We supply temporary and permanent power to quarries and building sites, and need an outdoor compact box substation: a walk-in steel cabin with all its electrical gear fitted.
It arrives by lorry, is set down by crane, and then runs unattended between visits.

1. Output: 1000 kVA at 400 V, three-phase, 50 Hz, over four outgoing 400 A supplies.
2. Supply: 10 kV, by three single-core 240 mm² cables. Network faults reach 25 kA for 1 s. Insulation is 12 kV class: 42 kV test, 75 kV impulse.
3. The utility meters at 10 kV, behind its own seals.
4. Power-factor correction: at least 140 kvar at 400 V, switched automatically.
5. It stands on our foundation ring, flat, 6000 x 3100 mm outside, with steel cast in. All site cables come up inside the ring. There is no spill pit, and nothing may leak into the ground.
6. Over everything, doors shut: at most 8.0 m long, 3.7 m wide and 3.3 m high.
7. One crane lift, fully fitted, of at most 10 t.
8. Site: -25 to +40 °C, dust, driving rain, 2 kN/m² of snow. Switch rooms IP54, transformer room IP33. Open doors must stay put in 20 m/s gusts.
9. Safety: every outer door takes a padlock. Nobody may be able to earth a live supply cable by mistake, or open a high-voltage cable space that is not earthed. The transformer must never be left running on two phases. An internal arc must not blow toward the operator.
10. Access: at least 1300 mm in front of the low-voltage gear and 700 mm behind it. The transformer must be replaceable through a door, without cutting the cabin.
11. We take 150 a year, at a middling price; service life counts for more than the last saving.
12. The maker is a sheet-metal and welding shop that also assembles switchgear. Large press dies don't pay at this volume. Its cabin crew and its electrical crew must be able to work in parallel.

**Design reasoning**

**Currents and loads**

- Low voltage (LV): 1000 kVA / (1.732 x 400 V) = 1443 A. High voltage (HV): 58 A.
- Snow: 2 kN/m² x 6.2 x 3.3 m = 41 kN.
- Lift: an estimated 8300 kg is 81 kN, with the transformer far off centre.
- Heat: an estimated 9.8 kW from the transformer and 1.7 kW from the switchgear.

**Fitting three rooms on one ring**

1. *HV room in front of the transformer room, LV room beside both.* Side by side, the gear needs 3200 mm for the LV row, 1500 for the HV row and 1560 for the transformer. That is 6260, and the cabin is 5840 long inside. With the two HV rooms one behind the other, the LV room gets 3890.

2. *A cast-resin transformer.* A liquid-filled one needs a sump. Under its room, 1948 x 1318 mm, a sump 150 deep holds 385 litres, roughly half of what such a unit contains. Cast resin has nothing to leak. Its core is 44,330 mm² in section; with 15 turns at 231 V and 96% of steel in the stack, the flux is 231 / (4.44 x 50 x 15 x 0.0426) = 1.63 T.

3. *Sealed switch rooms, ventilated transformer room.* Blowing site air through the switch rooms means filters that nobody is there to change. They are gasketed, lined with 37 mm of foam, and cooled by a 2.6 kW split unit each. The transformer tolerates outside air: an estimated 0.7 m³/s enters by door louvres and leaves by two fans, 9800 / (1.2 x 1005 x 0.7) = 12 K warmer.

**Switching 10 kV by hand, safely**

4. *Load switch and fuses for the transformer, no circuit breaker.* A breaker that clears in 0.2 s lets 25 kA heat the transformer cables: 25,000 x √0.2 / 143 = 78 mm² of copper. Current-limiting fuses allow flexible 35 mm² cables, which bend within the shallow duct under the floor. A blown fuse's striker trips all three poles.

5. *One rotary switch with three places, closed, open and earthed, 60° apart.* It can't be closed and earthed at once. A sprung roller on a star cam throws the contacts, so their speed doesn't depend on the hand.

6. *Earthing the supply is barred twice.* A stop ends the lever's stroke at open; to earth, it must be moved to a second socket. On the incoming switch a magnet's bolt also blocks the way until all three cores are found dead. A cable door's hasp is released only at earth.

7. *Arcs vent backward.* Each cubicle has two 400 x 340 tear-open flaps, facing windows into the locked transformer room. They should open at 10 kPa. The cable doors are laid out for 30 kPa: 0.47 x 1.075 m x 30 kPa = 15 kN, shared by four hinges and four hooks, 1.9 kN each on average.

**Carrying 1443 A**

8. *Copper bars 80 x 10:* 1443 / 800 = 1.8 A/mm². Braids take up the transformer's hum. All four links pass the steel partition through one window, so no steel there rings a single phase.

9. *Four capacitors rated 50 kvar at 450 V* give 4 x 50 x (400/450)² = 158 kvar at 400 V.

**A shell that is lifted, snowed on and left open in the wind**

10. *Base ring of 160 x 80 x 5 tube,* with seven channels and two transformer bearers under a 4 mm floor. Four 69 mm pins of 42CrMo4 slide out 220, past the 100 mm eave. I allow 36 kN on the worst one: at 190 mm from the wall that bends it with 36,000 x 190 / 32,250 = 212 MPa.

11. *Corrugated 2 mm wall panels.* Upright grooves 35 deep make them, from floor to roof, over 600 times as stiff as flat sheet, and need only a small press tool used groove by groove.

12. *Roof sheets welded to the rafters.* Under the outermost purlin's notch only 91 mm of the 3 mm rafter web is left. With just its foot it would see up to 1.14 kN·m / 5830 mm³ = 196 MPa, which leaves S235 little in hand. Stitched to the four inner rafters, the roof sheet is their top flange. The end rafters stand on the wall rails.

13. *Nine door leaves,* each a 2 mm skin on a 1.5 mm folded tray, 50 thick. A full-height rod draws each leaf onto its seal at head and foot. The largest leaf catches 744 N at 300 Pa, which pulls its stay with 744 x 595 / 146 = 3.0 kN.

**Making it at 150 a year**

- Most sheet parts are laser-cut and folded; frames are sawn tube and channel. Neither needs its own dies.
- Hinge blades, lock cams, keepers and handle hubs are investment-cast: 72 a cabin, 10,800 a year, pays for wax dies. They need fillets; hinge knuckles and handle eyes are drilled.
- Louvres are formed one by one on a turret press, so all 128 share one tool.
- Switch shells, rotors and HV coils are cast in epoxy round their copper.
- Copper bars are sawn, bent and drilled. Laminate supports are sawn or routed.
- Bought: breakers, fuses, instrument transformers, capacitors, meters, air conditioners, fans, rollers, gas spring and cable fittings.

**Order of assembly**

1. Weld base, duct, floor and runways.
2. Erect posts, panels, partitions and top rails; weld on ceiling and roof, its sheets from the middle outward.
3. Weld on hinge lugs and keepers; paint; bond in the linings.
4. Meanwhile the electrical crew builds the transformer and both rows aside.
5. Roll the transformer in through the back doorway and bolt its links.
6. Slide in the LV row through the end doorway and the HV row through the front one.
7. Hang the leaves, fit locks, seals and stays, then the outdoor units; lay the cables.

**Check against the brief**

1. Output: bars and breakers are sized for it; heat run to be tested.
2. Faults and insulation: to be tested. By calculation the 240 mm² cables last (143 x 240 / 25,000)² = 1.9 s.
3. Metering: met with adhesive seals on the cubicle's screwed covers and on the busbar hatches above, if the utility accepts them. It is still to be asked; otherwise the screws must be drilled for wire seals.
4. Correction: met, 158 kvar.
5. Foundation: met. The base is 6000 x 3100 and flat, so it can be welded to the cast-in steel; the site's power cables enter at least 940 mm inside its edge. The transformer holds no oil; the little in the trip's two dampers is sealed in.
6. Size: met, 6.97 x 3.30 x 2.93 m, over the outdoor unit's arms at one end and the fan hoods at the other.
7. Mass: met by estimate, 8300 kg; to be weighed. One lift: even all 81 kN on one pin would give 477 MPa, under the 650 at which tempered 42CrMo4 yields. Sleeves, welds and base ring are still to be worked out.
8. Snow: not shown yet. With the usual load factor of 1.5, the rafter's web and foot alone would see 294 MPa, over S235's 235; the section with the stitched roof sheet, and its welds, must be calculated. Sealing, temperature range and gusts: to be tested.
9. Padlocks: met on all nine leaves. Interlocks: provided, to be tested. If the battery is flat, a portable 24 V supply plugs into the incoming cubicle and feeds indicator and magnet alike; a release by hand would skip the check for a live cable. The metering chamber is only screwed shut, and the transformer room's door switch trips the supply but doesn't earth it: missed there. The busbars need an earthing switch that closes only when both load switches are earthed and then locks them there, and only its trapped key may open the metering chamber, the hatches and the transformer room. Each entry then needs the supply cut. Two-phase running: the striker trip is to be tested. A phase lost in the network moves no striker, but leaves only about 231 / 2 = 116 V on two of the three 400 V phases, and these two swing together: 231 + 116 = 347 V from each to the third, none between them. A relay trips the fused switch too once the voltages between phases differ by 10%, or 40 V, for 3 s; a dead supply shows no difference. It reads behind the auxiliary fuses, so a blown one cuts the supply as well. It is to be tested with motors running, since they prop up the lost phase. But it trips from the battery, and nothing yet acts when that fails: a monitor must open the fused switch while there is charge left. Arc: only a type test can prove it.
10. Aisles: met, with 814 behind the row, below the room cooler, and 1466 in front. The fire extinguisher stands in the left front corner, past the end of the row, because at the right end its stand would leave at most 1466 - 170 = 1296. Transformer: it passes the guard's cleats in the doorway with 10 mm a side, but its LV joints are reached through the relief windows, so the HV row must come out first. That buys the shorter cabin, but the buyer hasn't agreed to it yet; if he won't, the joints need a hatch of their own.
11. Price: not costed. Service life: open; how long coating, door seals, capacitors and battery last has to be established.
12. Maker: met. There are no large dies, and transformer and rows are built beside the cabin. Castings and windings must come from outside suppliers.

One more trade-off: the switch blades have no separate arcing tips, so their life under load must be tested.

The model that follows doesn't have the busbar earthing switch, its locks and the battery monitor yet, and they hold up its release; room for them is still to be found.

design.py (build123d, millimetres) builds the pieces and their assembly, and ends with product, the parts list, where each made piece names the folder of its shop programs. Its other words: bodies: what moves as one, the first standing still; joins: how the copies of a body hold; joints: a tree, each at 0 in the pose drawn; stops: copies that meet at the end of a range; loops: pins that close a linkage; followers: pushed along until they touch; springs: their two ends; cables: drawn only; order: each copy with the way it comes from, and how far; show: about six seconds of the product at work; carries: the load of its use; yearly: how many are made in a year; spec: the ratings, loads, sizes and flows of such a product; drives: what moves each axis; tools: tool points with their payload; fills: oil, gas, sand, potting or vacuum in a vessel, not drawn. Part 1 of 9:

FILE: design.py
"""Outdoor box substation, 10/0.4 kV, 1000 kVA: a walk-in steel cabin with an LV room, an HV room and a transformer room."""

import math
from collections import defaultdict

from build123d import *


# ================================================================ Sizes
# A wall has its own frame: x along it to the right as seen from outside, y inward from its face, z up from the ground.

# ---- Cabin
LENGTH, WIDTH, WALL_TOP, WALL = 6000, 3100, 2650, 80
SHEET, POST_SHEET = 2, 3
BASE_H, BASE_WALL = 160, 5
TOP_RAIL_H, TOP_RAIL_WALL = 120, 4
HEAD_Z = WALL_TOP - TOP_RAIL_H
POST_H = HEAD_Z - BASE_H
CORNER_W, MULLION_W, JAMB_W = 290, 150, 50
CORNER_LIP, MULLION_LIP, PAN_R = 50, 25, 4.5  # the lips of the posts and the inside radius of large pans
SILL_H, SILL_W = 20, 40
RIB_PITCH, GROOVE_W, GROOVE_FLOOR, GROOVE_DEPTH, PANEL_SET = 225, 170, 70, 35, 5
SINGLE_W, WIDE_W, HV_DOOR_W, END_DOOR_W = 660, 2260, 1610, 1720
WIDE_X = CORNER_W + SINGLE_W + MULLION_W
HV_DOOR_X = LENGTH - CORNER_W - HV_DOOR_W
END_DOOR_X = (WIDTH - END_DOOR_W) / 2
FRONT_PANEL_X = WIDE_X + WIDE_W + JAMB_W
FRONT_PANEL_W = HV_DOOR_X - JAMB_W - FRONT_PANEL_X
END_PANEL_W, END_GROOVE = END_DOOR_X - JAMB_W - WALL, 15
BACK_PANEL_X, BACK_PANELS, ROOT_GAP = CORNER_W + HV_DOOR_W + MULLION_W, 3, 0.1  # back wall
BACK_PANEL_W = (LENGTH - CORNER_W - BACK_PANEL_X) / BACK_PANELS
PARTITION_X, PARTITION_Y, PARTITION = FRONT_PANEL_X + END_PANEL_W, 1700, 50  # rooms
CROSS_PAN_W = (WIDTH - 2 * WALL) / 3
HV_PANEL_W, FAN_PANEL_W = PARTITION_Y - WALL, WIDTH - WALL - PARTITION_Y - JAMB_W  # right end wall
LINING, LINING_HOLE, BOARD_Y = 1, 80, PANEL_SET + GROOVE_DEPTH + SHEET  # the board keeps a line set 20 off the lining's edge
PIPE_HOLE, PIPE_Z, LV_PIPE_X, HV_PIPE_X = 40, 950, END_GROOVE + RIB_PITCH / 2, (HV_PANEL_W - RIB_PITCH) / 2

# ---- Base and floor
FLOOR_T, FLOOR_EDGE = 4, WALL - 0.85  # the plates lie on the round corners of the ring beams, and are seam-welded to them
FLOOR_SEAMS = (FLOOR_EDGE, 1825, 3985, LENGTH - FLOOR_EDGE)
CHANNEL_W, CHANNEL_LEG, CHANNEL_T, BEARER_W, BEARER_WALL = 100, 48, 5, 80, 6  # cross members and transformer bearers
PLINTH_W, PLINTH_H, PLINTH_THREAD, SKID_W = 30, 50, 24, 60  # the bars under cabinets and transformer
LIFT_X, LIFT_PIN_D, LIFT_TRAVEL, SLEEVE_D, SLEEVE_L = (1350, LENGTH - 1350), 69, 220, 80, 300  # lifting pins
CROSS_X = (690, *(LIFT_X[0] - SLEEVE_D / 2 + 540 * k for k in range(6)))
LIFT_STOP_Y, LIFT_HEAD_D, LIFT_HEAD_H = SLEEVE_L + LIFT_TRAVEL + 5, 109, 10
LIFT_PIN_L = LIFT_STOP_Y + 20
EARTH_PAD_X, EARTH_PAD_Z, EARTH_PAD_T, EARTH_BOLTS = WIDTH - 222, 62, 12, (-45, 45)
GROMMET_HOLE, CABLE_WAY = 60, 110  # cables pass the wide holes without touching

# ---- Roof
OVERHANG, FASCIA_H, SOFFIT, RIDGE_Z = 100, 85, 70, 2925
ROOF_HALF, ROOF_L = WIDTH / 2 + OVERHANG, LENGTH + 2 * (OVERHANG - SHEET)
ROOF_SLOPE = (RIDGE_Z - WALL_TOP - FASCIA_H) / ROOF_HALF
ROOF_ANGLE = math.degrees(math.atan(ROOF_SLOPE))
ROOF_BAYS, RAFTER_X, RAFTER_PITCH, RAFTER_FOOT = 5, 20, 1184, 40
PURLIN, PURLIN_Y = 40, (-1200, -700, -200, 200, 700, 1200)  # from the ridge
CEILING_EDGE, CEILING_SHEETS = 15, 3
CEILING_W = (LENGTH - 2 * CEILING_EDGE) / CEILING_SHEETS
CEILING_X = [CEILING_EDGE + (k + 0.5) * CEILING_W for k in range(CEILING_SHEETS)]

# ---- Doors; heights count from the middle of the doorway
DOORWAY_H = POST_H - SILL_H
DOOR_MID = HEAD_Z - DOORWAY_H / 2
SKIN_GAP, MEETING_GAP, SKIN_RIM, SKIN_CORNER = 25, 27, 5, 15
SKIN_H = DOORWAY_H - 2 * SKIN_GAP
TRAY_H = SKIN_H - 2 * SKIN_RIM
SKIN_Y, LEAF_T, TRAY_SHEET = -7, 50, 1.5
SKIN_BACK, LEAF_BACK = SKIN_Y + SHEET, SKIN_Y + LEAF_T
SINGLE_LEAF = SINGLE_W - 2 * SKIN_GAP
WIDE_LEAF, HV_LEAF, END_LEAF = (w / 2 - SKIN_GAP - MEETING_GAP for w in (WIDE_W, HV_DOOR_W, END_DOOR_W))
GASKET_W, GASKET_SQUEEZE = 47, 1.6
MEETING_W, INNER_LIP = MEETING_GAP + SKIN_RIM + GASKET_SQUEEZE / 2, 42  # the left leaf's lip lies 25 behind that of the right leaf
HINGE_OUT, HINGE_Y, HINGE_Z = 31, -19, (-950, 30, 950)
HINGE_PIN_D, KNUCKLE_D, KNUCKLE_H, KNUCKLE_PLAY, BLADE_L, LUG_T, LUG_W = 10, 22, 54, 3, 165, 4, 26
LUG_H, LUG_Z = KNUCKLE_H + KNUCKLE_PLAY + 2 * LUG_T, [z + KNUCKLE_PLAY / 2 - 0.2 for z in HINGE_Z]  # the knuckle stands on the lower ear
KNUCKLE_BORE, HINGE_PIN_L, PIN_HEAD_D, PIN_HEAD_H, PRESS_FIT = HINGE_PIN_D + 0.3, LUG_H + 6, 16, 5, 0.04
ROD_D, ROD_WALL, ROD_HALF, ROD_Y, ROD_IN = 25, 3, 1045, -24, 75
END_BUSH_PLAY, MID_BUSH_PLAY, BUSH_FLOAT = 0.4, 0.8, 0.2
BUSH_D, BUSH_RIM, GUIDE_T, GUIDE_W, GUIDE_BOLT = 30, 3, 3, 88, 33
END_GUIDE_H, MID_GUIDE_H, END_GUIDE_Z, MID_GUIDE_Z = 56, 26, 1110, -32
BEAD_Z, BEAD_H, BEAD_R = (-11, 11), 2, 5
GUIDE_HOLES = [(s * GUIDE_BOLT, MID_GUIDE_Z) for s in (-1, 1)]
STILE_W, STILE_T, CORE_MARGIN = 90, 8, 60
CAM_Z, CAM_NOSE, CAM_TAIL, CAM_T = 1212, 19.5, 35, 12
CAM_NECK, CAM_SPIGOT, CAM_SPIGOT_L = 18, ROD_D - 2 * ROD_WALL - 0.8, 15
HOOK_X, HOOK_Y, KEEPER_W, KEEPER_H, FORK_X, FORK_GAP = 11.5, -41, 100, 30, (-45, -22), CAM_T + 2
ROD_TURN = round(90 + math.degrees(math.atan2(HOOK_X, ROD_Y - HOOK_Y) - math.asin(CAM_T / 2 / math.hypot(HOOK_X, ROD_Y - HOOK_Y))), 1)
HANDLE_Z, HANDLE_L, HANDLE_H, HANDLE_T, HANDLE_HEEL, GRIP_L = -133, 265, 30, 8, 15.5, 90
HUB_D, HUB_H, HUB_CHEEK, HANDLE_PIVOT, HUB_EYE = 32, 48, (-15, -6), 35, 8.1
HANDLE_Y = ROD_Y + HUB_CHEEK[1] + 0.2 + HANDLE_T / 2
HANDLE_LIFT = round(math.degrees(math.atan2(HANDLE_H / 2, HANDLE_HEEL) - math.acos((HANDLE_PIVOT - HUB_D / 2) / math.hypot(HANDLE_H / 2, HANDLE_HEEL))), 1)
CATCH_X, CATCH_T, CATCH_W, LATCH_Z, LATCH_PLAY = 125, 3, 44, 62, 0.2
PADLOCK_Y, PADLOCK_Z, PADLOCK_HOLE, PADLOCK_RIM = -47, 2, 10, 10  # for a shackle of up to 8
DOOR_SWING, STAY_X, STAY_Y, STAY_L, STAY_T, TRACK_DROP = 95, 200, 64, 320, 10, 18  # wind stays
STAY_W, STAY_SCREW_D, STAY_SHOULDER, TRACK_LEG, TRACK_T, TRACK_NOTCH, PLUG_IN = 30, 12, 15, 50, 5, 7, 60
CORD_DROP = 900  # the release cord of a stay hangs down to 1.6 m above the ground
BACK_SWING, LAP_CLEAR = 115, 30  # the transformer's doors swing clear of their whole doorway
SLOT_END = STAY_X + STAY_L + 20  # with the leaf shut, the slider stops short of the spare notch
SIGN_T, WARNING_W, WARNING_H, LABEL_W, LABEL_H, PLATE_W, PLATE_H = 1, 250, 216, 180, 92, 356, 160
SIGN_Z = {"Warning sign": 58, "Room label": 110, "Maker plate": 1063}
PLATE_RIVETS = [(a * (PLATE_W / 2 - 8), b * (PLATE_H / 2 - 8)) for a in (-1, 1) for b in (-1, 1)]  # the other signs are bonded
INLET_W, INLET_H, INLET_Z, INLET_LAP = 440, 820, -610, 20  # air inlet of the transformer room
LOUVRE_L, LOUVRE_W, LOUVRE_H, LOUVRE_PITCH, LOUVRES = 200, 20, 10, (215, 25), (2, 32)

# ---- Air conditioners, fans, lamps and guard
AC_W, AC_D, AC_H, AC_Y, LV_AC, HV_AC = 700, 284, 500, -257, (270, 140), (365, 165)
AC_FAN_X, AC_FAN_Z, AC_FAN_D, AC_FEET = -105, 235, 410, (230, 160)
AC_ARM, AC_ARM_T, AC_ARM_L, AC_RAIL_H = 50, 8, 450, 20
LINE_SET_OUT, AC_LEAD_OUT = 14, 22  # beside the outdoor unit, clear of the open end door
COOLER_W, COOLER_H, COOLER_D, COOLER_SCREWS, COOLER_Z = 780, 280, 190, (-300, 300), HEAD_Z + 40
LV_COOLER_X, HV_COOLER_X = 5200, 900
FAN_D, FAN_X, FAN_Z, FAN_SCREWS, FAN_FRAME_T, GRILLE_PITCH, HOOD_W = 400, (335, 935), 2150, 225, 8, 11, 520
LAMP_Y, LAMP_L, LAMP_SCREWS = (330, WIDTH - 330), 600, (-315, 315)
DETECTOR_Y, DETECTOR_SCREWS, DOOR_SWITCH_X, DOOR_SWITCH_SCREWS = (760, WIDTH - 760), (-62, 62), CORNER_W + HV_DOOR_W / 2, (-60, 60)
LAMPS, DETECTORS = [("Lamp", y, LAMP_SCREWS) for y in LAMP_Y], [("Smoke detector", y, DETECTOR_SCREWS) for y in DETECTOR_Y]
CEILING_FITTINGS = {"Left": LAMPS[1:], "Middle": LAMPS[:1] + DETECTORS[:1], "Right": LAMPS + DETECTORS}  # a lamp in each aisle, a detector in each room
EXTINGUISHER_D, STAND_SPOT, STAND_W, STAND_L, STAND_H = 152, (217, 380), 170, 300, 200  # past the end of the LV row and clear of the end doorway; it reaches 12 behind the single one
WIRE_HOLE_X, WIRE_HOLE_Z, CABLE_TRAY_X, CABLE_TRAY_Y, CABLE_TRAY_W = 250, 2600, PARTITION_X - 280, (880, 2680), 90
GUARD_W, GUARD_H, GUARD_Y, GUARD_Z, GUARD_SCREWS, GUARD_STRIP = HV_DOOR_W - 16, 1800, 62, 1100, (780, 800), 15

# ---- Cabinets of both rows; x counts from a cabinet's middle, y from its front, z from its foot
ROW_Z, FLANGE, SIDE_R, PILOT, ANCHOR_IN, ANCHOR_Y = BASE_H + PLINTH_H, 40, 3, 3.9, 70, 50
PANEL_GAP, PANEL_FACE, PANEL_FOOT, PANEL_SWING, PANEL_HINGE_R, PANEL_HINGE_H, PANEL_HINGE_IN, LOCK_IN = 15, -22, 30, 110, 7, 50, 200, 65
BAR_W, BAR_T, BAR_HOLES, WASHER, NUT_PLATE_T, LAMINATE_T, SLOT_RELIEF = 80, 10, (-20, 20), 3, 12, 8, 6
EAR_W, EAR_H, EAR_IN, SHACKLE_HOLE, STUD_IN, STUD_Z, STUD_L = 80, 70, 120, 26, 120, 150, 16

# ---- LV row, from the left: two feeder cabinets, capacitors, incomer
LV_W, LV_D, LV_H, LV_Y, FLOOR_RIM = 800, 600, 2200, 1600, 75
LV_X = [PARTITION_X - 10 - (k + 0.5) * LV_W for k in (3, 2, 1, 0)]
LV_DOOR_H, LV_SCREWS, METER_Z = LV_H - 2 * PANEL_FOOT, (300, 1900), 1750
BUS_Y, BUS_Z, JOG_Z, BUS_CLAMP_X, BUS_CLAMP_H, BUS_BOLTS = (180, 300, 420), 2040, 1880, 28 - LV_W / 2, 40, (240, 360)
BUS_BEAM, BUS_BEAM_T, BUS_BEAM_L, BUS_BEAM_Z = 50, 8, LV_D - 120, BUS_Z - BAR_W / 2 - BUS_CLAMP_H / 2
BUS_CLAMP_W, BUS_CLAMP_L, BUS_SLOT = 40, 330, BAR_T + 0.3
ACB_Z, ACB_H, ACB_POLES, ACB_PADS, ACB_PAD_Y, ACB_SHELF_T = 750, 430, (115, 0, -115), (910, 1030), 372, 4
ACB_BOLTS, ACB_FASCIA = [(x, y) for x in (-160, 160) for y in (90, 280)], (310, 340)  # the fascia is racked out through the shut door
FEED_Y, LINK_Z, LINK_WINDOW, LV_CT_Z = 480, (1450, 1570, 1690), ((455, 580), (1115, 1770)), 1300
NEUTRAL_Y, NEUTRAL_X, NEUTRAL_Z, EARTH_Z, SIDE_SCREW_Y, SIDE_SCREW_Z = 535, 310, 250, 140, (60, 540), (75, 325, 2150)
MCCB_X, MCCB_Y, MCCB_Z, MCCB_POLES, MCCB_PAD_Y, MCCB_PAD_Z = (-220, 0, 220), 95, 1300, (44, 0, -44), 60, 112
MCCB_W, MCCB_H, MCCB_FRONT = 140, 257, -8
MCCB_SCREWS, MCCB_FOOT, BREAKER_PAN_T, TOGGLE_Y, TOGGLE_THROW = [(x, z) for x in (-22, 22) for z in (-75, 75)], 6, 6, 20, 30
FEEDER_X, DROPPER_W, DROPPER_T, DROPPER_JOG, LV_ENTRY_Y = MCCB_X[::2], 30, 8, 1520, 160  # the middle way is spare
DROPPER_BRACE_Z, BUS_SPACER_X, SHIELD_T = 1640, -190, 2
RISER_TIE_Z, RISER_TIE_H, RISER_TIE_L, RISER_TIE_BOLTS = 1365, 40, 350, (ACB_POLES[2] / 2, ACB_POLES[0] / 2)
RISER_TIE_Y = (BUS_Y[2] - 35, BUS_Y[2] + BAR_T / 2), (BUS_Y[2] + 1.5 * BAR_T, FEED_Y), (FEED_Y + BAR_T, FEED_Y + BAR_T + 25)
CAPACITOR_Z, CAPACITOR_D, CAPACITOR_H, CAPACITORS = 400, 136, 340, [(x, 280) for x in range(-246, 247, 164)]
RAIL_Y, RAIL_H, RAIL_L, RAIL_SCREWS, CONTACTOR_Z, SERVICE_Z = 200, 7.5, 700, (-338, 338), 920, 1450
STEP_BREAKER_X, CONTACTOR_X = ([x + shift for x, _ in CAPACITORS] for shift in (-40, 40))
BATTERY_X, AUX_FUSE_X, PROTECTOR_X, MCB_X, PHASE_RELAY_X, STRIP_X, STRIP_W = -266, -160, -80, range(-22, 159, 36), 187.4, 274, 150
DOOR_WIRE_Y, METER_BACK = 60, PANEL_FACE + 65
STOP_BUTTON, TOP_OUTLET, NEUTRAL_W, LV_EARTH_W, SUPPORT_W = (150, 1550), (300, 100), 60, 40, 70

# ---- HV row, from the left: incoming, metering, fused feeder
HV_W, HV_D, HV_H, HV_BACK_GAP = 500, 980, 1850, 8
HV_Y = PARTITION_Y - HV_BACK_GAP - HV_D
HV_X = [HV_DOOR_X + HV_DOOR_W / 2 + k * HV_W for k in (-1, 0, 1)]
PHASE_PITCH, SWITCH_Y, SWITCH_Z, SWITCH_STEP = 210, 600, 1250, 60
POLES = (-PHASE_PITCH, 0, PHASE_PITCH)
PHASE_Y = [SWITCH_Y + y for y in POLES]
BULKHEAD_Y, BULKHEAD_Z, HV_DOOR_H, HV_SCREWS = 220, 1130, 1075, (150, 1170, HV_H - FLANGE / 2)
WINDOW_W, WINDOW_H, WINDOW_Z, PANE_T, INDICATOR_Z = 120, 200, 780, 6, 1660
SEALED_SCREWS, SEALED_SIGN_Z, HV_COUPLING, GAUGE_X = tuple(range(HV_SCREWS[0], BULKHEAD_Z - FLANGE, 150)), 750, ((110, 200), (870, 1170), (110, 1780)), 130
FLAP_W, FLAP_H, FLAP_Z, FLAP_SLIT, FLAP_TAB, FLAP_ROOM = 400, 340, (810, 1570), 2, 1.5, 15  # an arc tears the tab at 10 kPa
HATCH_W, HATCH_L, HATCH_Y, HATCH_LAP = 400, 680, 590, 25
HATCH_SCREWS = [(s * (HATCH_W + HATCH_LAP) / 2, HATCH_Y + k * (HATCH_L / 2 - 40), 0) for s in (-1, 1) for k in (-1, 0, 1)]
LONG_PAN_X = (PARTITION_X + SHEET, HV_X[1] + HV_W / 2, LENGTH - WALL)
SHELL_R, SHELL_WALL, SHELL_HALF, GAS_HALF, SHELL_FLANGE, BUSHING_H, ROTOR_R = 130, 12, 310, 275, 15, 210, 32
SHELL_BOLTS = [(x, y) for x in (-152, 152) for y in (-250, 250)]
CONTACT_W, CONTACT_T, CONTACT_EDGE, CONTACT_R, ARC_R, TERMINAL_R, CABLE_TERMINAL_R, EARTH_R = 40, 8, 3, 80, 105, 260, 290, 172
# Each half of a moving contact is a leaf spring, 79 long and 63 N/mm: its preload, in degrees, is 1 at the tip and 63 N, against 0.3 of end float.
MOVING_W, MOVING_T, MOVING_EDGE, MOVING_ROOT, BLADE_R, BLADE_BOW, BLADE_BEND, BLADE_PRELOAD = 40, 3, 1.4, 16, 95, 3, 40, 1.2
EARTH_ROD_D, EARTH_ROD_HALF, FERRULE_GRIP, BRAZE_GAP, BRAID_SPOT, VALVE_D, VALVE_L, VALVE_Z = 16, 240, 22, 0.1, (-210, 930), 14, 22, 70
BURST_D, BURST_T, BURST_Z = 80, 3, 66  # the thin spot in the rear wall bursts at 5 bar
SHAFT_D, SHAFT_PLAY, SHAFT_END, JOURNAL_D, JOURNAL_L, SEAL_Y, SQUARE = 25, 0.05, 30 - GAS_HALF, 28, 20, -302, 17
HV_EARTH_W, HV_EARTH_T, HV_EARTH_Y, WIRE_SPOT = 40, 10, HV_D - ANCHOR_Y, (-185, 1330)
FUSE_BODY, FUSE_CAP_D, FUSE_CAP_L, FUSE_OUT, CLIP_T, CLIP_H, CLIP_PRELOAD = 292, 45, 33, 44, 1.5, 32, 1.5  # IEC 60282-1
FUSE_TOP = SWITCH_Z - CABLE_TERMINAL_R
FUSE_FOOT = FUSE_TOP - FUSE_BODY - FUSE_CAP_L
SHELF_Z, INSULATOR_H, INSULATOR_Y, ARRESTER_H, VT_H, VT_BOLTS, CT_BOLTS, CT_TAB, CT_TAB_T = 430, 130, -55, 220, 240, (-110, 0), (-90, 90), 60, 20
LUG_PALM, TERMINATION_L, TERMINATION_TILT, HV_ENTRY, VT_LEAD_X, ARRESTER_X = 4, 250, 20, (90, 12), -185, -55
SITE_CABLE_D, BRIDGE_CABLE_D, SENSOR_TAP = 34, 22, (32, 2 * LUG_PALM, 25 - TERMINATION_L)  # 240 mm2; 35 mm2, flexible, for bends of 6 diameters
CONTROL_INLET, HV_RAIL_Z, HV_RAIL_L, HV_RAIL_SCREWS, HV_STRIP_X, HYGROSTAT_X, TRIP_RELAY_X = (170, 130), 1730, 320, (-145, 145), 40, -85, 126
HEATER_L, HEATER_Y, HEATER_SCREWS = 200, 170, (-112, 112)

# ---- Cable doors
# Four ribs lie between four hinges and four hooks, which fall in behind a catch strip as the door shuts. They hold 30 kPa, three times what opens the relief flaps.
DOOR_RIB_Z, DOOR_RIB_T, DOOR_SEAL_W, DOOR_SEAL_SQUEEZE, LIFT_OFF = (90, 365, 640, 930), 8, 4, 0.6, 22
HOOK_BAR_X, HOOK_BAR_T, HOOK_BAR_BACK, HOOK_BAR_PLAY, HOOK_BAR_WAY, HOOK_BAR_LIFT, HOOK_BAR_TAB = 221.5, 5, -9, 0.4, 6.5, 12, (745, 775)
DOOR_HOOK_H, DOOR_HOOK_DROP, CATCH_STRIP_T, DOOR_HOOK_Z = 16, 9, 5, [z + DOOR_RIB_T / 2 for z in DOOR_RIB_Z]
HOOK_SHOE_W, HOOK_SHOE_T, HOOK_SHOE_Z = 30, 3, (-30, 20)

# ---- Stored-energy mechanism of a load switch; x and z count from the shaft, bearings from the top toward +x
# Lever > hub > drive pin > star cam > dog disc > shaft. The hand lifts the rocker's roller over a tooth with up to 28 N m, while the slack in the
# dog disc keeps the contacts made; the slack in the hub then lets the spring throw them with 20 N m, against 11.5 N m of friction.
# The same roller then drops into a vee of the dog disc, and holds the contacts and their pointer at 0, 60 or 120 degrees. Bores and hook have MoS2 grease.
MECHANISM_Y, MECHANISM_T, MECHANISM_Z, LINK_T, FLOAT = 78, 6, (BULKHEAD_Z - SWITCH_Z + 3, 395), 8, 0.3
DOG_Y, DOG_T, DOG_R, STOP_R, STOP_BEARING, STOP_PIN_D, DRIVE_R, DRIVE_BEARING, DRIVE_PIN_D, DRIVE_PIN_L, SLOT_PLAY = 47, 25, 50, 26, 56, 14, 24, 168, 10, 45, 0.3
STAR_STEP, STAR_T, LOBE_ROOT, STAR_BACK = 72, 10, 32, ((56, 162, 32), (56, 54, 32))
TOOTH = ((35, STAR_STEP / 2, 6), (52, 20, 30), (62, 0, 8))  # half a tooth: radius, degrees from its tip, rounding
STAR_Y, LOBE_Y, STOP_PIN_L = DOG_Y - STAR_T, DOG_Y - 2 * STAR_T, 30
DOG_SLACK, HUB_SLACK = 2 * (STAR_STEP - SWITCH_STEP), STAR_STEP / 2
SPIGOT_D, SPIGOT_BORE, DOG_FLATS, DOG_SQUARE, PIN_GRIP, TIP_SQUARE, TIP_THREAD, TOOLING_HOLE, TOOLING_HOLES = 19.9, 20, 20.9, 21, 0.02, 14, 14, 9, ((-22, -4), (13, 18))
SWITCH_HUB_D, HUB_NOSE_Y, HUB_POCKET, HUB_FLANGE_D, HUB_FLANGE_T, POINTER_T, BROACH_R = 70, -78, 5, 100, 8, 6, 2
HUB_FREE_RUN, PEG_D, PEG_L, PEG_Y, PEG_BEARING = 200, 10, 100, 12, 135  # the peg meets the stop shaft before the free run ends
HUB_SPRING = {"wire": 1.6, "outer": 25, "active_coils": 3, "free_length": 40, "fitted_length": 17}  # 40 to 50 N
DIAL_T, DIAL_R, DIAL_HOLE, DIAL_RIM = 5, 62, 11, 12
POINTER_Y = HUB_NOSE_Y - HUB_SPRING["fitted_length"] - DIAL_T
HUB_THROW, HUB_CUP = HUB_POCKET + 0.5, HUB_SPRING["outer"] + 2
HUB_LIP_Y = POINTER_Y + DIAL_T + HUB_THROW
LEVER_Y, LEVER_D, LEVER_SEAT, LEVER_FOOT, LEVER_L, LEVER_END_R, LEVER_BEARING = -60, 25, 20, 12, 420, 10, 0  # 46 of room for the fingers
LEVER_PLAY, LEVER_SHOULDER, LEVER_DRAW = 0.2, SWITCH_HUB_D / 2 + 1, 130
JOURNAL_Y = (DOG_Y + DOG_T - SWITCH_Y, FLOAT - GAS_HALF)
ROLLER_D, ROLLER_W, ROLLER_GAP, DOG_VEE = 26, 12, 1, 10
ROCKER_Y, ROCKER_PIVOT, ROCKER_EYE, ROCKER_LIFT, NOSE_R, NOSE_Z = DOG_Y + ROLLER_W / 2 + ROLLER_GAP, (105, 66), (136, 220), 12, 11, 53.4
PIVOT_D, PIVOT_JOURNAL, PIVOT_SHOULDER, CLIP_GROOVE, E_CLIP_T, SPRING_ANCHOR_T, SPRING_EYE, EYE_PLAY = 15, 14.85, 24, 12, 1.3, 5, 8, {"Switch spring": 0.9, "Trip spring": 0.15}
SWITCH_SPRING = {"wire": 4.5, "outer": 34, "active_coils": 22, "free_length": 160, "fitted_length": 200}  # 300 to 500 N

# ---- Bar against earthing by mistake
# The stop shaft stands in the lever's way and ends its stroke at open, from either side. To go on, the lever is pulled out and put into the hub's other socket.
# On the incoming switch a magnet's bolt also holds the dog disc between closed and open. The magnet draws it only while the release button is held
# and the indicator finds all three cores dead; with a flat battery, a portable supply feeds both through a socket in the cover.
STOP_SHAFT, STOP_SHAFT_D, STOP_SHAFT_NECK, STOP_SHAFT_JOURNAL, JOURNAL_PLAY, SOCKET_SPREAD = (100, -50), 44, 24, 20, 0.3, 60
MAGNET_R, MAGNET_BEARING, MAGNET_BOLT_D, MAGNET_BITE, MAGNET_STROKE, MAGNET_D, MAGNET_L = 38, 150, 12, 8, 9, 40, 60
RELEASE_X, RELEASE_Z, DEVICE_HOLE, DEVICE_L = (-170, -105), 1710, 22.5, 50

# ---- Interlock of a switch and its cable door
# The door's hasp draws the bolt out of the dog disc as it shuts, and can leave only by lifting it into the disc's notch, at earth.
INTERLOCK_Y, INTERLOCK_LIFT, HASP_Z, HASP_T, HASP_SLOT, HASP_RAMP, HASP_SKEW = 64, 12, 1048, 4, 13, 30, 23
STIRRUP_X, STIRRUP_WAY, STIRRUP_GAP = (-38, 44), 50, 1.2  # on its stirrup the fork bears a pull of 1.9 kN
BOLT_D, BOLT_TOP, BOLT_TIP_D, BOLT_LEAD, BOLT_COLLAR_D, BOLT_COLLAR_Z, BOLT_PLAY = 20, -DOG_R - 1, 16, 3, 26, (-24, -16), 0.3
BUTTON_NECK, BUTTON_NECK_H, BUTTON_FLATS, BUTTON_STUD, BUTTON_RELIEF, BUTTON_H = 10, 9, 22, 12, 6.2, 19
RAMP_SLOPE, BOLT_THREAD = math.tan(math.radians(HASP_RAMP)), BUTTON_STUD + 3
BOLT_L = round(SWITCH_Z + BOLT_TOP - HASP_Z + HASP_T - BUTTON_NECK_H - (HASP_SLOT - BUTTON_NECK) / 2 * RAMP_SLOPE, 1) + 0.1
BOLT_GUIDE_D, BOLT_GUIDE_FOOT, BOLT_GUIDE_Z, BOLT_SEAT_Z, GUIDE_NOTCH = 32, 26, (-40, 66), 5, 15.6
BOLT_SPRING = {"wire": 1.6, "outer": 25, "active_coils": 7, "free_length": 80, "fitted_length": SWITCH_Z + BOLT_TOP + BOLT_COLLAR_Z[0] - BULKHEAD_Z - BOLT_SEAT_Z}

# ---- Trip of the fused switch
# A fuse's striker or the trip coil turns the hook off the trip lever. Its wedge first throws the hub's closing flank off the drive pin, so that no hand can hold the switch in
# or close it again. It then drives the star cam to open: 63 N m against 29 at the start, 54 against 38 as the contacts move, with a friction of 0.3 in the bores.
# The tripped switch is earthed by hand, and the fuse changed. The operating lever, put into the stop shaft, then cocks the trip with 65 N m.
TRIP_Y, TRIP_PIVOT, TRIP_EDGE, TRIP_BACK, TRIP_EYE, TRIP_LIFT = STAR_Y + 1, (205, -60), -100, -117, (-145, 5), 14.5
LOBE_BEARING, LOBE_R = 360 - 2 * STAR_STEP, 90
WEDGE_X, WEDGE_T, WEDGE_Z = 27, 10, (-50, -42)
RESET_EDGE, RESET_R, RESET_HUB, RESET_SOCKET, RESET_PLAY, RESET_FLAT = -88, 31, 44, -14, 0.3, 5
RESET_TURN, RESET_ARM, RESET_ARM_HUB, RESET_ARM_BEARING, RESET_ARM_Y = 74, 55, 64, 127, LOBE_Y - LINK_T  # at rest the crank stands clear of the tripped lever
RESET_BEARING = 180 + math.degrees(math.acos((STOP_SHAFT[1] - RESET_EDGE - ROLLER_D / 2) / RESET_R))
TRIP_SPRING = {"wire": 7, "outer": 56, "active_coils": 22, "free_length": 230, "fitted_length": 350}  # 1130 N when cocked
TRIP_AXIS, TRIP_BAR, TRIP_JOURNAL, TRIP_REAR_Y, TRIP_TURN = (-160, -92), 14, 13.9, 800, 12
# The lever pulls with 1080 N on the hook's needle roller, plumb over its PTFE-lined bush: 3.3 N m frees it. The coil gives 10, or 5.1 at 70 % of its voltage, and a striker 19.
TRIP_HOOK_Y, HOOK_REACH, HOOK_BITE, HOOK_W, HOOK_ROLLER_D, HOOK_ROLLER_W, TRIP_BUSH_D, TRIP_BUSH_L = TRIP_Y + LINK_T + 3, 68, 2, 18, 16, 11, 16, 10
TRIP_BEARING, TRIP_BRACKET_T, TRIP_BRACKET_SCREWS = 14.2, 6, [(x, TRIP_REAR_Y - 25) for x in (-220, -190)]
STRIKER_D, STRIKER_L, STRIKER_TRAVEL, STRIKER_Z = 10, 45, 30, FUSE_CAP_L / 2 - CABLE_TERMINAL_R  # IEC 60282-1, heavy striker
COIL_SPOT, COIL_W, COIL_H, COIL_STROKE, COIL_SCREWS, HOOK_TAIL, HOOK_HUB, HOOK_PIN_D = (-212, -40), 48, 100, 8, ((32, 15), (32, 85)), 8, 14, 4
# After 3 degrees the lever's tail meets an oil buffer, whose 38 of stroke take the 62 J of a trip that finds the switch open: 1.6 kN, or 330 N m against the spring's own 400.
TAIL_R, TAIL_BEARING, TAIL_NOSE, BUFFER_BEARING, BUFFER_LEAD = 200, -44, 12, 58, 18
BUFFER_STROKE, BUFFER_ROD_D, BUFFER_CASE, BUFFER_BLOCK, BUFFER_BLOCK_W = 40, 6, (55, 175), (150, 165), 40  # from the face of its button
# A damped gas spring brings the reset crank back to rest, and lets a hand lever that slips go back no faster than 1 m/s at its tip.
DAMPER_POST, DAMPER_D, DAMPER_L, DAMPER_ROD_D, DAMPER_ROD_L, DAMPER_EYE, DAMPER_NECK, ROD_NECK, DAMPER_THREAD = (150, 270), 22, 210, 10, 190, 10.2, 20, 45, 12

# ---- Earthing switch under the fuses
# A crank on the fused switch's shaft passes its dead centre between closed and open, so that the blades hang 125 clear in both.
# From open to earth it lifts them by 60 degrees onto the tongues of the fuse feet, which takes 4 N m: both ends of each fuse are then earthed.
CRANK_Y, CRANK_T, CRANK_R, CRANK_BEARING, CRANK_HUB, CRANK_PIN_D = 150, 15, 55, 165, 45, 6
EARTHING_AXIS, EARTHING_ARM, EARTHING_BEARING, EARTHING_HUB, COUPLER_W, COUPLER_T, COUPLER_SLOT = (-195, -555), 50, 128, 28, 24, 5, (-96, 12)
EARTHING_SHAFT_D, EARTHING_SHAFT_Y, EARTHING_PLAY, EARTHING_END_PLAY, EARTHING_FLAT, CRADLE_T, CRADLE_H = 16, (CRANK_Y - 5, 860), 0.3, 1.2, 6, 4, 40
CRADLE_Y, COUPLER_Y = (CRANK_Y + LINK_T + FLOAT, EARTHING_SHAFT_Y[1] - EARTHING_END_PLAY), CRANK_Y - FLOAT - COUPLER_T
JAW_REACH, JAW_SPAN, JAW_BEND, JAW_PRELOAD, JAW_SEAT = 190, 40, 10, 0.35, 44  # the preload, in degrees, presses each jaw on with 20 N
BLADE_W, BLADE_T, BLADE_EDGE = 24, 5, 2
TONGUE_X, TONGUE_Z, TONGUE_EDGE, TONGUE_BEVEL, BEVEL_END = -55, (22, 52), 3, 20, -24

# ---- Transformer, 15 and 650 turns at 1.63 T, its HV side toward the back doors; z counts from the top of the lower yoke
CORE_STEPS, CORE_SHEET = ((240, 70), (215, 126), (180, 172), (135, 210), (80, 236)), 0.3  # width and depth of the packets
LIMB_PITCH, WINDOW_HEIGHT, COIL_GAP, HV_STEP = 530, 880, 80, 20
LIMB_X, YOKE_H, CORE_HALF = (-LIMB_PITCH, 0, LIMB_PITCH), CORE_STEPS[0][0], CORE_STEPS[-1][1] / 2
YOKE_Z, PRESS_GAP, PRESS_SCREW = (-YOKE_H / 2, WINDOW_HEIGHT + YOKE_H / 2), 24, 159
PAD_T, PAD_L = 10, 120  # glass-epoxy pads and tie plates keep the core off its frame
FOOT_Z, CLAMP_H = -YOKE_H - PAD_T, (YOKE_H + PAD_T, YOKE_H)
YOKE_BOLT_Z, CLAMP_Z = (YOKE_Z[0] - PRESS_GAP, YOKE_Z[1] + PRESS_GAP), (FOOT_Z / 2, YOKE_Z[1] + PRESS_GAP)
TIE_T, CLAMP_L, CLAMP_LEG, CLAMP_T, CLAMP_BOLT_Y, YOKE_HOLE, PRESS_BAR_T = 6, 1460, 78, 7, 168, 20, 12
LV_COIL, LV_FLATS, BARRIER, HV_COIL, HV_CAST = (145, 175), (139, 170), (187, 190), (212, 243), (205, 250)  # radii
LV_DUCT, DUCT_STICKS, DUCT_STICK_W = (154, 166), 16, 8
KVA, HV_VOLTS, LV_VOLTS, LV_TURNS, LV_FOIL, HV_TURNS, HV_STRIP = 1000, 10000, 231, 15, (700, 0.9), 650, (8, 2.5)  # volts across one winding
HV_TERMINAL_Y, HV_TERMINAL_Z, DELTA_W, DELTA_T, STANDOFF_L, STANDOFF_FLATS, STANDOFF_STUD = 290, (155, 725), 30, 4, 220, 24, 22  # the cables hang 120 clear of the links
DELTA_RISE, DELTA_EDGE, DELTA_BEND, DELTA_PALM, DELTA_SLEEVE = {1: 30, 2: 90}, 1.9, 10, (-20, 40), 2.5  # the rise goes by the limbs that a link spans
TERMINAL_D, TERMINAL_L, INSERT_THREAD, TAP_PITCH, RELIEF_D, RELIEF_L = 30, HV_TERMINAL_Y - HV_COIL[1] + 1, 26, 60, 9.4, 3
TAP_Z = [WINDOW_HEIGHT / 2 + k * TAP_PITCH for k in (-1.5, -0.5, 0.5, 1.5)]  # a link across two of them sets -5, 0 or +5 %
SKID_X, SKID_L, SKID_ANCHOR, BED_T, BLOWER_Y, BLOWER_THREAD = (-335, 335), 900, 415, SILL_H, 290, 12
WHEEL_D, WHEEL_W, WHEEL_STUD, WHEEL_Y, WHEEL_DROP, BED_W, CLAW_L = 52, 24, 40, 365, 2, 160, 40
BLOWER_L, BLOWER_Z, BLOWER_AIM, BLOWER_BAR = 280, 180, 36, ((15, 55), (105, 145))  # the jets pass the clamp's flange and meet the ducts at the foot of the coils
WHEEL_Z = WHEEL_D / 2 - WHEEL_DROP - PLINTH_H
LEAD_Y, STAR_BAR_Z, BRACE_Z, CONTROLLER_X, CONTROLLER_Z = -305, 960, 1105, 410, CLAMP_Z[1] + YOKE_H / 2
STAR_BAR_Y, STAR_JOINT_X, FLEXIBLE_L = LEAD_Y + NEUTRAL_Y - FEED_Y + BAR_T, -LIMB_PITCH - 120, 210
TR_X, TR_Y, TR_Z = HV_DOOR_X + HV_DOOR_W / 2, LV_Y + FEED_Y - LEAD_Y, BASE_H + BED_T + PLINTH_H - FOOT_Z
NEUTRAL_LINK_Z, TR_LUG_Y = TR_Z + STAR_BAR_Z - ROW_Z, HV_TERMINAL_Y + DELTA_T + STANDOFF_L

# ---- Cable entries in the floor and the cross partition
WIRE_HOLE_Y = [WIDTH - WALL - WIRE_HOLE_X - k * CROSS_PAN_W for k in range(3)]
LV_GLAND_HOLE, LV_CORE_D, LV_CORES = 90, 26, ((21, 0), (0, -21), (-21, 0), (0, 21))  # L1, L2, L3 and neutral, 240 mm2
LV_ENTRIES = [(middle + x, LV_Y + LV_ENTRY_Y) for middle in LV_X[:2] for x in FEEDER_X]
SITE_ENTRIES, FEEDER_ENTRIES = ([(middle + HV_ENTRY[0], HV_Y + y + HV_ENTRY[1]) for y in PHASE_Y] for middle in HV_X[::2])
TR_ENTRIES = [(TR_X + x, TR_Y + TR_LUG_Y + 2 * LUG_PALM) for x in LIMB_X]
HV_ENTRIES = SITE_ENTRIES + FEEDER_ENTRIES + TR_ENTRIES
DUCT_X, DUCT_Y, DUCT_Z = (TR_X - 615, TR_X + 685), (HV_Y + 300, WIDTH - WALL), 8
CLEAT_WALL, CLEAT_EAR, CLEAT_RAIL_W, CLEAT_RAIL_T, TR_CLEAT_X, TR_CLEAT_Z, LV_CLEAT_X, LV_CLEAT_Z = 8, 14, 50, 8, 36, 170, 60, (400, 820)
CLEAT_RAIL_Y = LV_ENTRY_Y + LV_CORE_D / 2 + CLEAT_WALL  # a feeder's fault puts 1.2 kN a core on each cleat
LINK_POST_X, LINK_POST_W, LINK_POST_T = (HV_X[1] - HV_W / 2, HV_X[1] + HV_W / 2 - 25), 60, 12  # between the relief windows
LINK_POST_Y = PARTITION_Y + SHEET - LV_Y
LINK_POST_BOLTS = [(0, LINK_POST_Y + 35, z) for z in (LINK_Z[1] - 40, LINK_Z[2] + 40)]

EARTH_MAIN_D, EARTH_MAIN_Y, EARTH_MAIN_Z, EARTH_OUTLET_Z, EARTH_LANE, LUG_MOUTH = 22, LV_Y + 400, 86, 130, 220, (28, 0, 40)
HV_EARTH_X = {"incoming": (-130, -60, 10, 80), "metering": (-130, -60), "feeder": (-130, -60, 10, 80)}
HV_EARTH_SPOTS = [k * HV_W + x for k, spots in zip((-1, 0, 1), HV_EARTH_X.values()) for x in spots]
LV_EARTH_X = (LV_X[0] - LV_X[3], 120)  # from the incomer's middle
EARTH_ENTRIES = [(LV_X[3] + x + LUG_MOUTH[0], EARTH_MAIN_Y) for x in LV_EARTH_X] + [(HV_X[0] - HV_W / 2 - 62, HV_Y + HV_D / 2), (LENGTH - EARTH_LANE, HV_Y + HV_D / 2)]
EARTH_ENTRIES += [(LENGTH - EARTH_LANE, EARTH_PAD_X + EARTH_BOLTS[1] + LUG_MOUTH[0])]

# ================================================================ Sketches and features that many pieces share
X, Y, Z = Vector(1, 0, 0), Vector(0, 1, 0), Vector(0, 0, 1)
ORIGIN, SIDES = (0, 0, 0), (-1, 1)
CUT, KEEP = Mode.SUBTRACT, Mode.INTERSECT
PITCH, TAP_DRILL = {6: 1, 8: 1.25, 10: 1.5, 12: 1.75, 16: 2, 20: 1.5}, {6: 5, 8: 6.8, 10: 8.5, 12: 10.2, 20: 18.5}
DRILL_POINT, JIG_POINT = (math.tan(math.radians(90 - angle / 2)) for angle in (140, 118))


def about(size, middle=0):
    """The two ends of a size that lies evenly about its middle."""
    return middle - size / 2, middle + size / 2


def outline(points):
    """A closed sketch through (u, v) corners; (u, v, radius) is a rounded one."""
    spots, corners = [Vector(*p[:2]) for p in points], []
    for k, (point, at) in enumerate(zip(points, spots)):
        back, on = (spots[k - 1] - at).normalized(), (spots[(k + 1) % len(spots)] - at).normalized()
        radius, half = point[2] if len(point) > 2 else 0, math.radians(back.get_angle(on)) / 2
        reach = radius / math.tan(half)
        corners.append([at + back * reach, at + (back + on).normalized() * (radius / math.sin(half) - radius), at + on * reach] if radius else [at])
    sides = [Edge.make_line(a[-1], b[0]) for a, b in zip(corners[-1:] + corners, corners) if (b[0] - a[-1]).length > 1e-6]
    with BuildSketch() as sketch:
        make_face(sides + [Edge.make_three_point_arc(*corner) for corner in corners if len(corner) > 1])
    return sketch.sketch


def folded(points, t):
    """The section of a folded sheet: one face follows the points, the metal lies to their left. Inside radii are t, or a point's third number."""
    spots = [Vector(*p[:2]) for p in points]
    lefts = [Z.cross(b - a).normalized() for a, b in zip(spots, spots[1:])]
    near, far = [], []
    for point, at, a, b in zip(points, spots, lefts[:1] + lefts, lefts + lefts[-1:]):
        inside, turn = point[2] if len(point) > 2 else t, a.cross(b).Z
        radii = (0, 0) if abs(turn) < 1e-9 else (inside + t, inside) if turn > 0 else (inside, inside + t)
        other = at + (a + b) * (t / (1 + a.dot(b)))
        near.append((at.X, at.Y, radii[0]))
        far.append((other.X, other.Y, radii[1]))
    return outline(near + far[::-1])


def oblong(us, vs, radius=0):
    """A rectangle between two pairs of ends, with rounded corners."""
    return outline([(us[0], vs[0], radius), (us[1], vs[0], radius), (us[1], vs[1], radius), (us[0], vs[1], radius)])


def hollow_section(us, vs, wall):
    """Rectangular tube, with outside corners of 1.5 walls."""
    with BuildSketch() as sketch:
        with Locations((sum(us) / 2, sum(vs) / 2)):
            RectangleRounded(us[1] - us[0], vs[1] - vs[0], 1.5 * wall)
            RectangleRounded(us[1] - us[0] - 2 * wall, vs[1] - vs[0] - 2 * wall, 0.5 * wall, mode=CUT)
    return sketch.sketch


def channel_section(width, leg, wall, turn=0):
    """A channel with the middle of its back at the origin and its legs toward -v, then turned."""
    with BuildSketch() as sketch:
        Rectangle(width, leg, align=(Align.CENTER, Align.MAX))
        with Locations((0, -wall)):
            Rectangle(width - 2 * wall, leg, align=(Align.CENTER, Align.MAX), mode=CUT)
    return sketch.sketch.rotate(Axis.Z, turn)


def angle_section(leg, wall):
    """An equal angle with its heel at the origin and its legs toward +u and -v."""
    return outline([(0, 0), (0, -leg), (wall, -leg), (wall, -wall), (leg, -wall), (leg, 0)])


def prism(sketch, axis, ends, mode=Mode.ADD):
    """Extrudes a sketch between two ends along X (drawn in y, z), Y (in x, z) or Z (in x, y)."""
    plane = Plane.YZ if axis == X else Plane.XZ if axis == Y else Plane.XY
    extrude(Pos(axis * ends[0]) * plane.location * sketch, ends[1] - ends[0], dir=axis, mode=mode)


def block(xs, ys, zs, mode=Mode.ADD):
    with Locations((sum(xs) / 2, sum(ys) / 2, sum(zs) / 2)):
        Box(*(abs(b - a) for a, b in (xs, ys, zs)), mode=mode)


def bosses(d, starts, along, length, mode=Mode.ADD):
    with Locations(*(Plane(start, z_dir=along) for start in starts)):
        Cylinder(d / 2, length, align=(Align.CENTER, Align.CENTER, Align.MIN), mode=mode)


def holes(d, starts, along, depth):
    if starts:
        bosses(d, starts, along, depth, CUT)


def blind_thread(d, start, along, length, point=DRILL_POINT):
    """A tapped hole, with the tap drill's run-on and point under it."""
    core, end = TAP_DRILL[d] / 2, length + 3 * PITCH[d]
    turned([(0, 0), (d / 2, 0), (d / 2, length), (core, length), (core, end), (0, end + core * point)], start, along, CUT)

def turned(profile, at=ORIGIN, along=Z, mode=Mode.ADD):
    """Revolves a closed (radius, height) profile about an axis."""
    revolve(Plane(at, z_dir=along).location * Plane.XZ.location * outline(profile), Axis(at, along), mode=mode)


def hexagon(flats):
    with BuildSketch() as sketch:
        RegularPolygon(flats / 2, 6, major_radius=False)
    return sketch.sketch


def inside_corners(part):
    """The edges of a casting that take a fillet."""

    def hollow(edge):
        normals = [face.normal_at(edge @ 0.5) for face in part.faces() if edge in face.edges()]
        return len(normals) == 2 and normals[0].dot(normals[1]) < 0.95 and part.is_inside(edge @ 0.5 + (normals[0] - normals[1]) / 20)

    return part.edges().filter_by(hollow)


def bar_slot(us, vs):
    """A routed slot for a square-edged bar, drilled at its corners."""
    with BuildSketch() as sketch:
        add(oblong(us, vs))
        with Locations(*((u, v) for u in us for v in vs)):
            Circle(SLOT_RELIEF / 2)
    return sketch.sketch


def slots(width, length, pitch, count, at):
    """A field of upright vent slots about a point."""
    with BuildSketch() as sketch:
        with Locations(at), GridLocations(*pitch, *count):
            Rectangle(width, length)
    return sketch.sketch


# ================================================================ Standard parts
HEX = {6: (10, 4, 5.2), 8: (13, 5.3, 6.8), 10: (16, 6.4, 8.4), 12: (18, 7.5, 10.8), 16: (24, 10, 14.8)}  # flats, head, nut
EARTH_HEAD = WASHER + HEX[12][1]


def hex_bolt(d, length, washer=0):
    """ISO 4017; a captive washer of that thickness takes up some of the length."""
    with BuildPart() as piece:
        prism(hexagon(HEX[d][0]), Z, (washer, washer + HEX[d][1]))
        bosses(d, [ORIGIN], -Z, length - washer)
        if washer:
            bosses(2.3 * d, [ORIGIN], Z, washer)
    return piece.part


def hex_nut(d, washer=0):
    """ISO 4032; with a captive conical washer of that thickness for bar joints."""
    with BuildPart() as piece:
        prism(hexagon(HEX[d][0]), Z, (washer, washer + HEX[d][2]))
        if washer:
            bosses(2.3 * d, [ORIGIN], Z, washer)
        Hole(d / 2)
    return piece.part


def pan_screw(d, length, head_d, head_h, point=0.6):
    with BuildPart() as piece:
        turned([(0, -length), (max(d / 2 - point, 0.5), -length), (d / 2, point - length), (d / 2, 0), (head_d / 2, 0), (head_d / 2, head_h / 2), (0.32 * head_d, head_h), (0, head_h)])
        for wide, long in ((0.2 * d, d), (d, 0.2 * d)):
            block(about(wide), about(long), (head_h / 2, head_h), CUT)
    return piece.part


def rivet(d, grip):
    head_r, head_h = 0.875 * d, 0.6 * d
    crown = (head_r**2 + head_h**2) / (2 * head_h)
    with BuildPart() as piece:
        with BuildSketch(Plane.XZ):
            with BuildLine():
                RadiusArc((0, head_h), (head_r, 0), crown)
                Polyline((head_r, 0), (d / 2, 0), (d / 2, -grip), (head_r, -grip))
                RadiusArc((head_r, -grip), (0, -grip - head_h), crown)
                Line((0, -grip - head_h), (0, head_h))
            make_face()
        revolve(axis=Axis.Z)
    return piece.part


def sleeve(outside, bore, length):
    """A plain tube or pin that stands on z = 0."""
    with BuildPart() as piece:
        bosses(outside, [ORIGIN], Z, length)
        if bore:
            Hole(bore / 2)
    return piece.part


def make_guide_bolt():
    return hex_bolt(8, 16)


def make_earth_bolt():
    return hex_bolt(12, 20)


def make_sign_rivet():
    return rivet(3, SIGN_T + SHEET)


def make_latch_rivet():
    return rivet(6, 2 * CATCH_T + SHEET + 0.4)


def make_handle_rivet():
    return rivet(8, HUB_CHEEK[1] - HUB_CHEEK[0] + HANDLE_T + 0.4)


def make_cross_pin():
    return sleeve(10, 6, SLEEVE_D)


def make_stop_pin():
    return sleeve(STOP_PIN_D, 0, STOP_PIN_L)


def make_drive_pin():
    with BuildPart() as piece:
        bosses(DRIVE_PIN_D, [ORIGIN], Z, DRIVE_PIN_L)
        chamfer(piece.edges().filter_by(GeomType.CIRCLE), 0.5)
    return piece.part


def make_hook_pin():
    return sleeve(HOOK_PIN_D, 2.4, 2 * HOOK_HUB)


def make_pivot_clip():
    with BuildPart() as piece:
        bosses(23, [ORIGIN], Z, E_CLIP_T)
        Hole(CLIP_GROOVE / 2)
        block((0, 12), about(0.85 * CLIP_GROOVE), (0, E_CLIP_T), CUT)
    return piece.part


def make_shaft_end_screw():
    screw = hex_bolt(6, 12, 2)
    with BuildPart() as piece:
        add(screw)
        bosses(22, [ORIGIN], Z, 2)
    return piece.part


def track_roller(d, width, stud, length):
    """A needle roller on a stud; the face that it is screwed against is z = 0."""
    with BuildPart() as piece:
        turned([(0, -length), (stud / 2, -length), (stud / 2, 0), (0.85 * stud, 0), (0.85 * stud, ROLLER_GAP), (d / 2, ROLLER_GAP, 0.5), (d / 2, ROLLER_GAP + width, 0.5), (0, ROLLER_GAP + width)])
        prism(hexagon(stud / 2), Z, (width / 2, ROLLER_GAP + width), CUT)
    return piece.part


def make_cam_roller():
    return track_roller(ROLLER_D, ROLLER_W, 10, STAR_T)


def make_sheet_screw():
    return pan_screw(4.8, 13, 9.1, 4, point=3.8)


def make_long_sheet_screw():
    return pan_screw(4.8, 19, 9.1, 4, point=3.8)


def make_mounting_screw():
    return pan_screw(6, 12, 12, 4.6)


def make_switch_screw():
    return pan_screw(6, 16, 12, 4.6)


def make_foot_bolt():
    return hex_bolt(8, 35, 2)


def make_flange_bolt():
    return hex_bolt(8, 45)


def make_bus_clamp_bolt():
    return hex_bolt(8, 130, 2)


def make_small_nut():
    return hex_nut(8, 2)


def make_fixing_bolt():
    return hex_bolt(12, 25)


def make_earthing_bolt():
    return hex_bolt(12, 25, WASHER)


def make_yoke_bolt():
    """Its sleeve and collar of glass epoxy keep bolts and clamps from forming a shorted turn; the nut earths it."""
    bolt = hex_bolt(16, 290, 5)
    with BuildPart() as piece:
        add(bolt)
        bosses(YOKE_HOLE - 1, [ORIGIN], -Z, 2 * (CORE_HALF + TIE_T) + CLAMP_T)
    return piece.part


def make_yoke_nut():
    return hex_nut(16, 4)


def make_joint_bolt():
    return hex_bolt(12, 40, WASHER)


def make_lug_bolt():
    return hex_bolt(12, 30, WASHER)


def make_joint_nut():
    return hex_nut(12, WASHER)


def make_terminal_bolt():
    return hex_bolt(10, 25, WASHER)


def grommet(bore, hole=GROMMET_HOLE, t=FLOOR_T):
    r = hole / 2
    with BuildPart() as piece:
        turned([(bore / 2, -t - 4), (r - 1, -t - 4), (r + 2, -t), (r, -t), (r, 0), (r + 5, 0), (r + 5, 3), (bore / 2 + 2, r / 2), (bore / 2, r / 2)])
    return piece.part


def make_sheet_grommet():
    return grommet(PIPE_HOLE - 6, PIPE_HOLE, SHEET)


def make_hv_grommet():
    return grommet(SITE_CABLE_D)


def gland(t, height, crown, d, cores, hole=GROMMET_HOLE):
    """Snaps into a floor of that thickness; its cap nut clamps the cores."""
    r, flange, body = hole / 2 - 0.1, hole / 2 + 6, hole / 2 - 4
    with BuildPart() as piece:
        turned([(0, -t - 8), (r - 1, -t - 8), (r + 0.7, -t), (r, -t), (r, 0), (flange, 0), (flange, 6), (body, 6), (body, 40), (crown, height), (0, height)])
        prism(hexagon(hole - 4), Z, (18, 38))
        holes(d, [(*core, height) for core in cores], -Z, 2 * height)
    return piece.part


def make_cable_gland():
    return gland(SHEET, 48, 22, SITE_CABLE_D, [(0, 0)])


def make_floor_gland():
    return gland(FLOOR_T, 46, 18, BRIDGE_CABLE_D, [(0, 0)])


def make_lv_cable_gland():
    return gland(FLOOR_T, 42, 38, LV_CORE_D, LV_CORES, LV_GLAND_HOLE)


def cleat(d, cores, ear):
    """A split clamp round upright cores, with its back toward +y and an ear for one M10 bolt."""
    (left, right), (near, back) = ((min(us) - d / 2 - CLEAT_WALL, max(us) + d / 2 + CLEAT_WALL) for us in zip(*cores))
    with BuildPart() as piece:
        prism(outline([(left, back, 4), (left, near, d / 2), (right, near, d / 2), (right, back - CLEAT_EAR), (ear + 15, back - CLEAT_EAR, 3), (ear + 15, back)]), Z, about(CLEAT_RAIL_W))
        holes(d, [(*core, -CLEAT_RAIL_W / 2) for core in cores], Z, CLEAT_RAIL_W)
        holes(11, [(ear, back, 0)], -Y, CLEAT_EAR)
    return piece.part


def make_cable_cleat():
    return cleat(BRIDGE_CABLE_D, [(0, 0)], TR_CLEAT_X)


def make_trefoil_cleat():
    return cleat(LV_CORE_D, LV_CORES[:3], LV_CLEAT_X)


def make_bridge_grommet():
    return grommet(BRIDGE_CABLE_D)
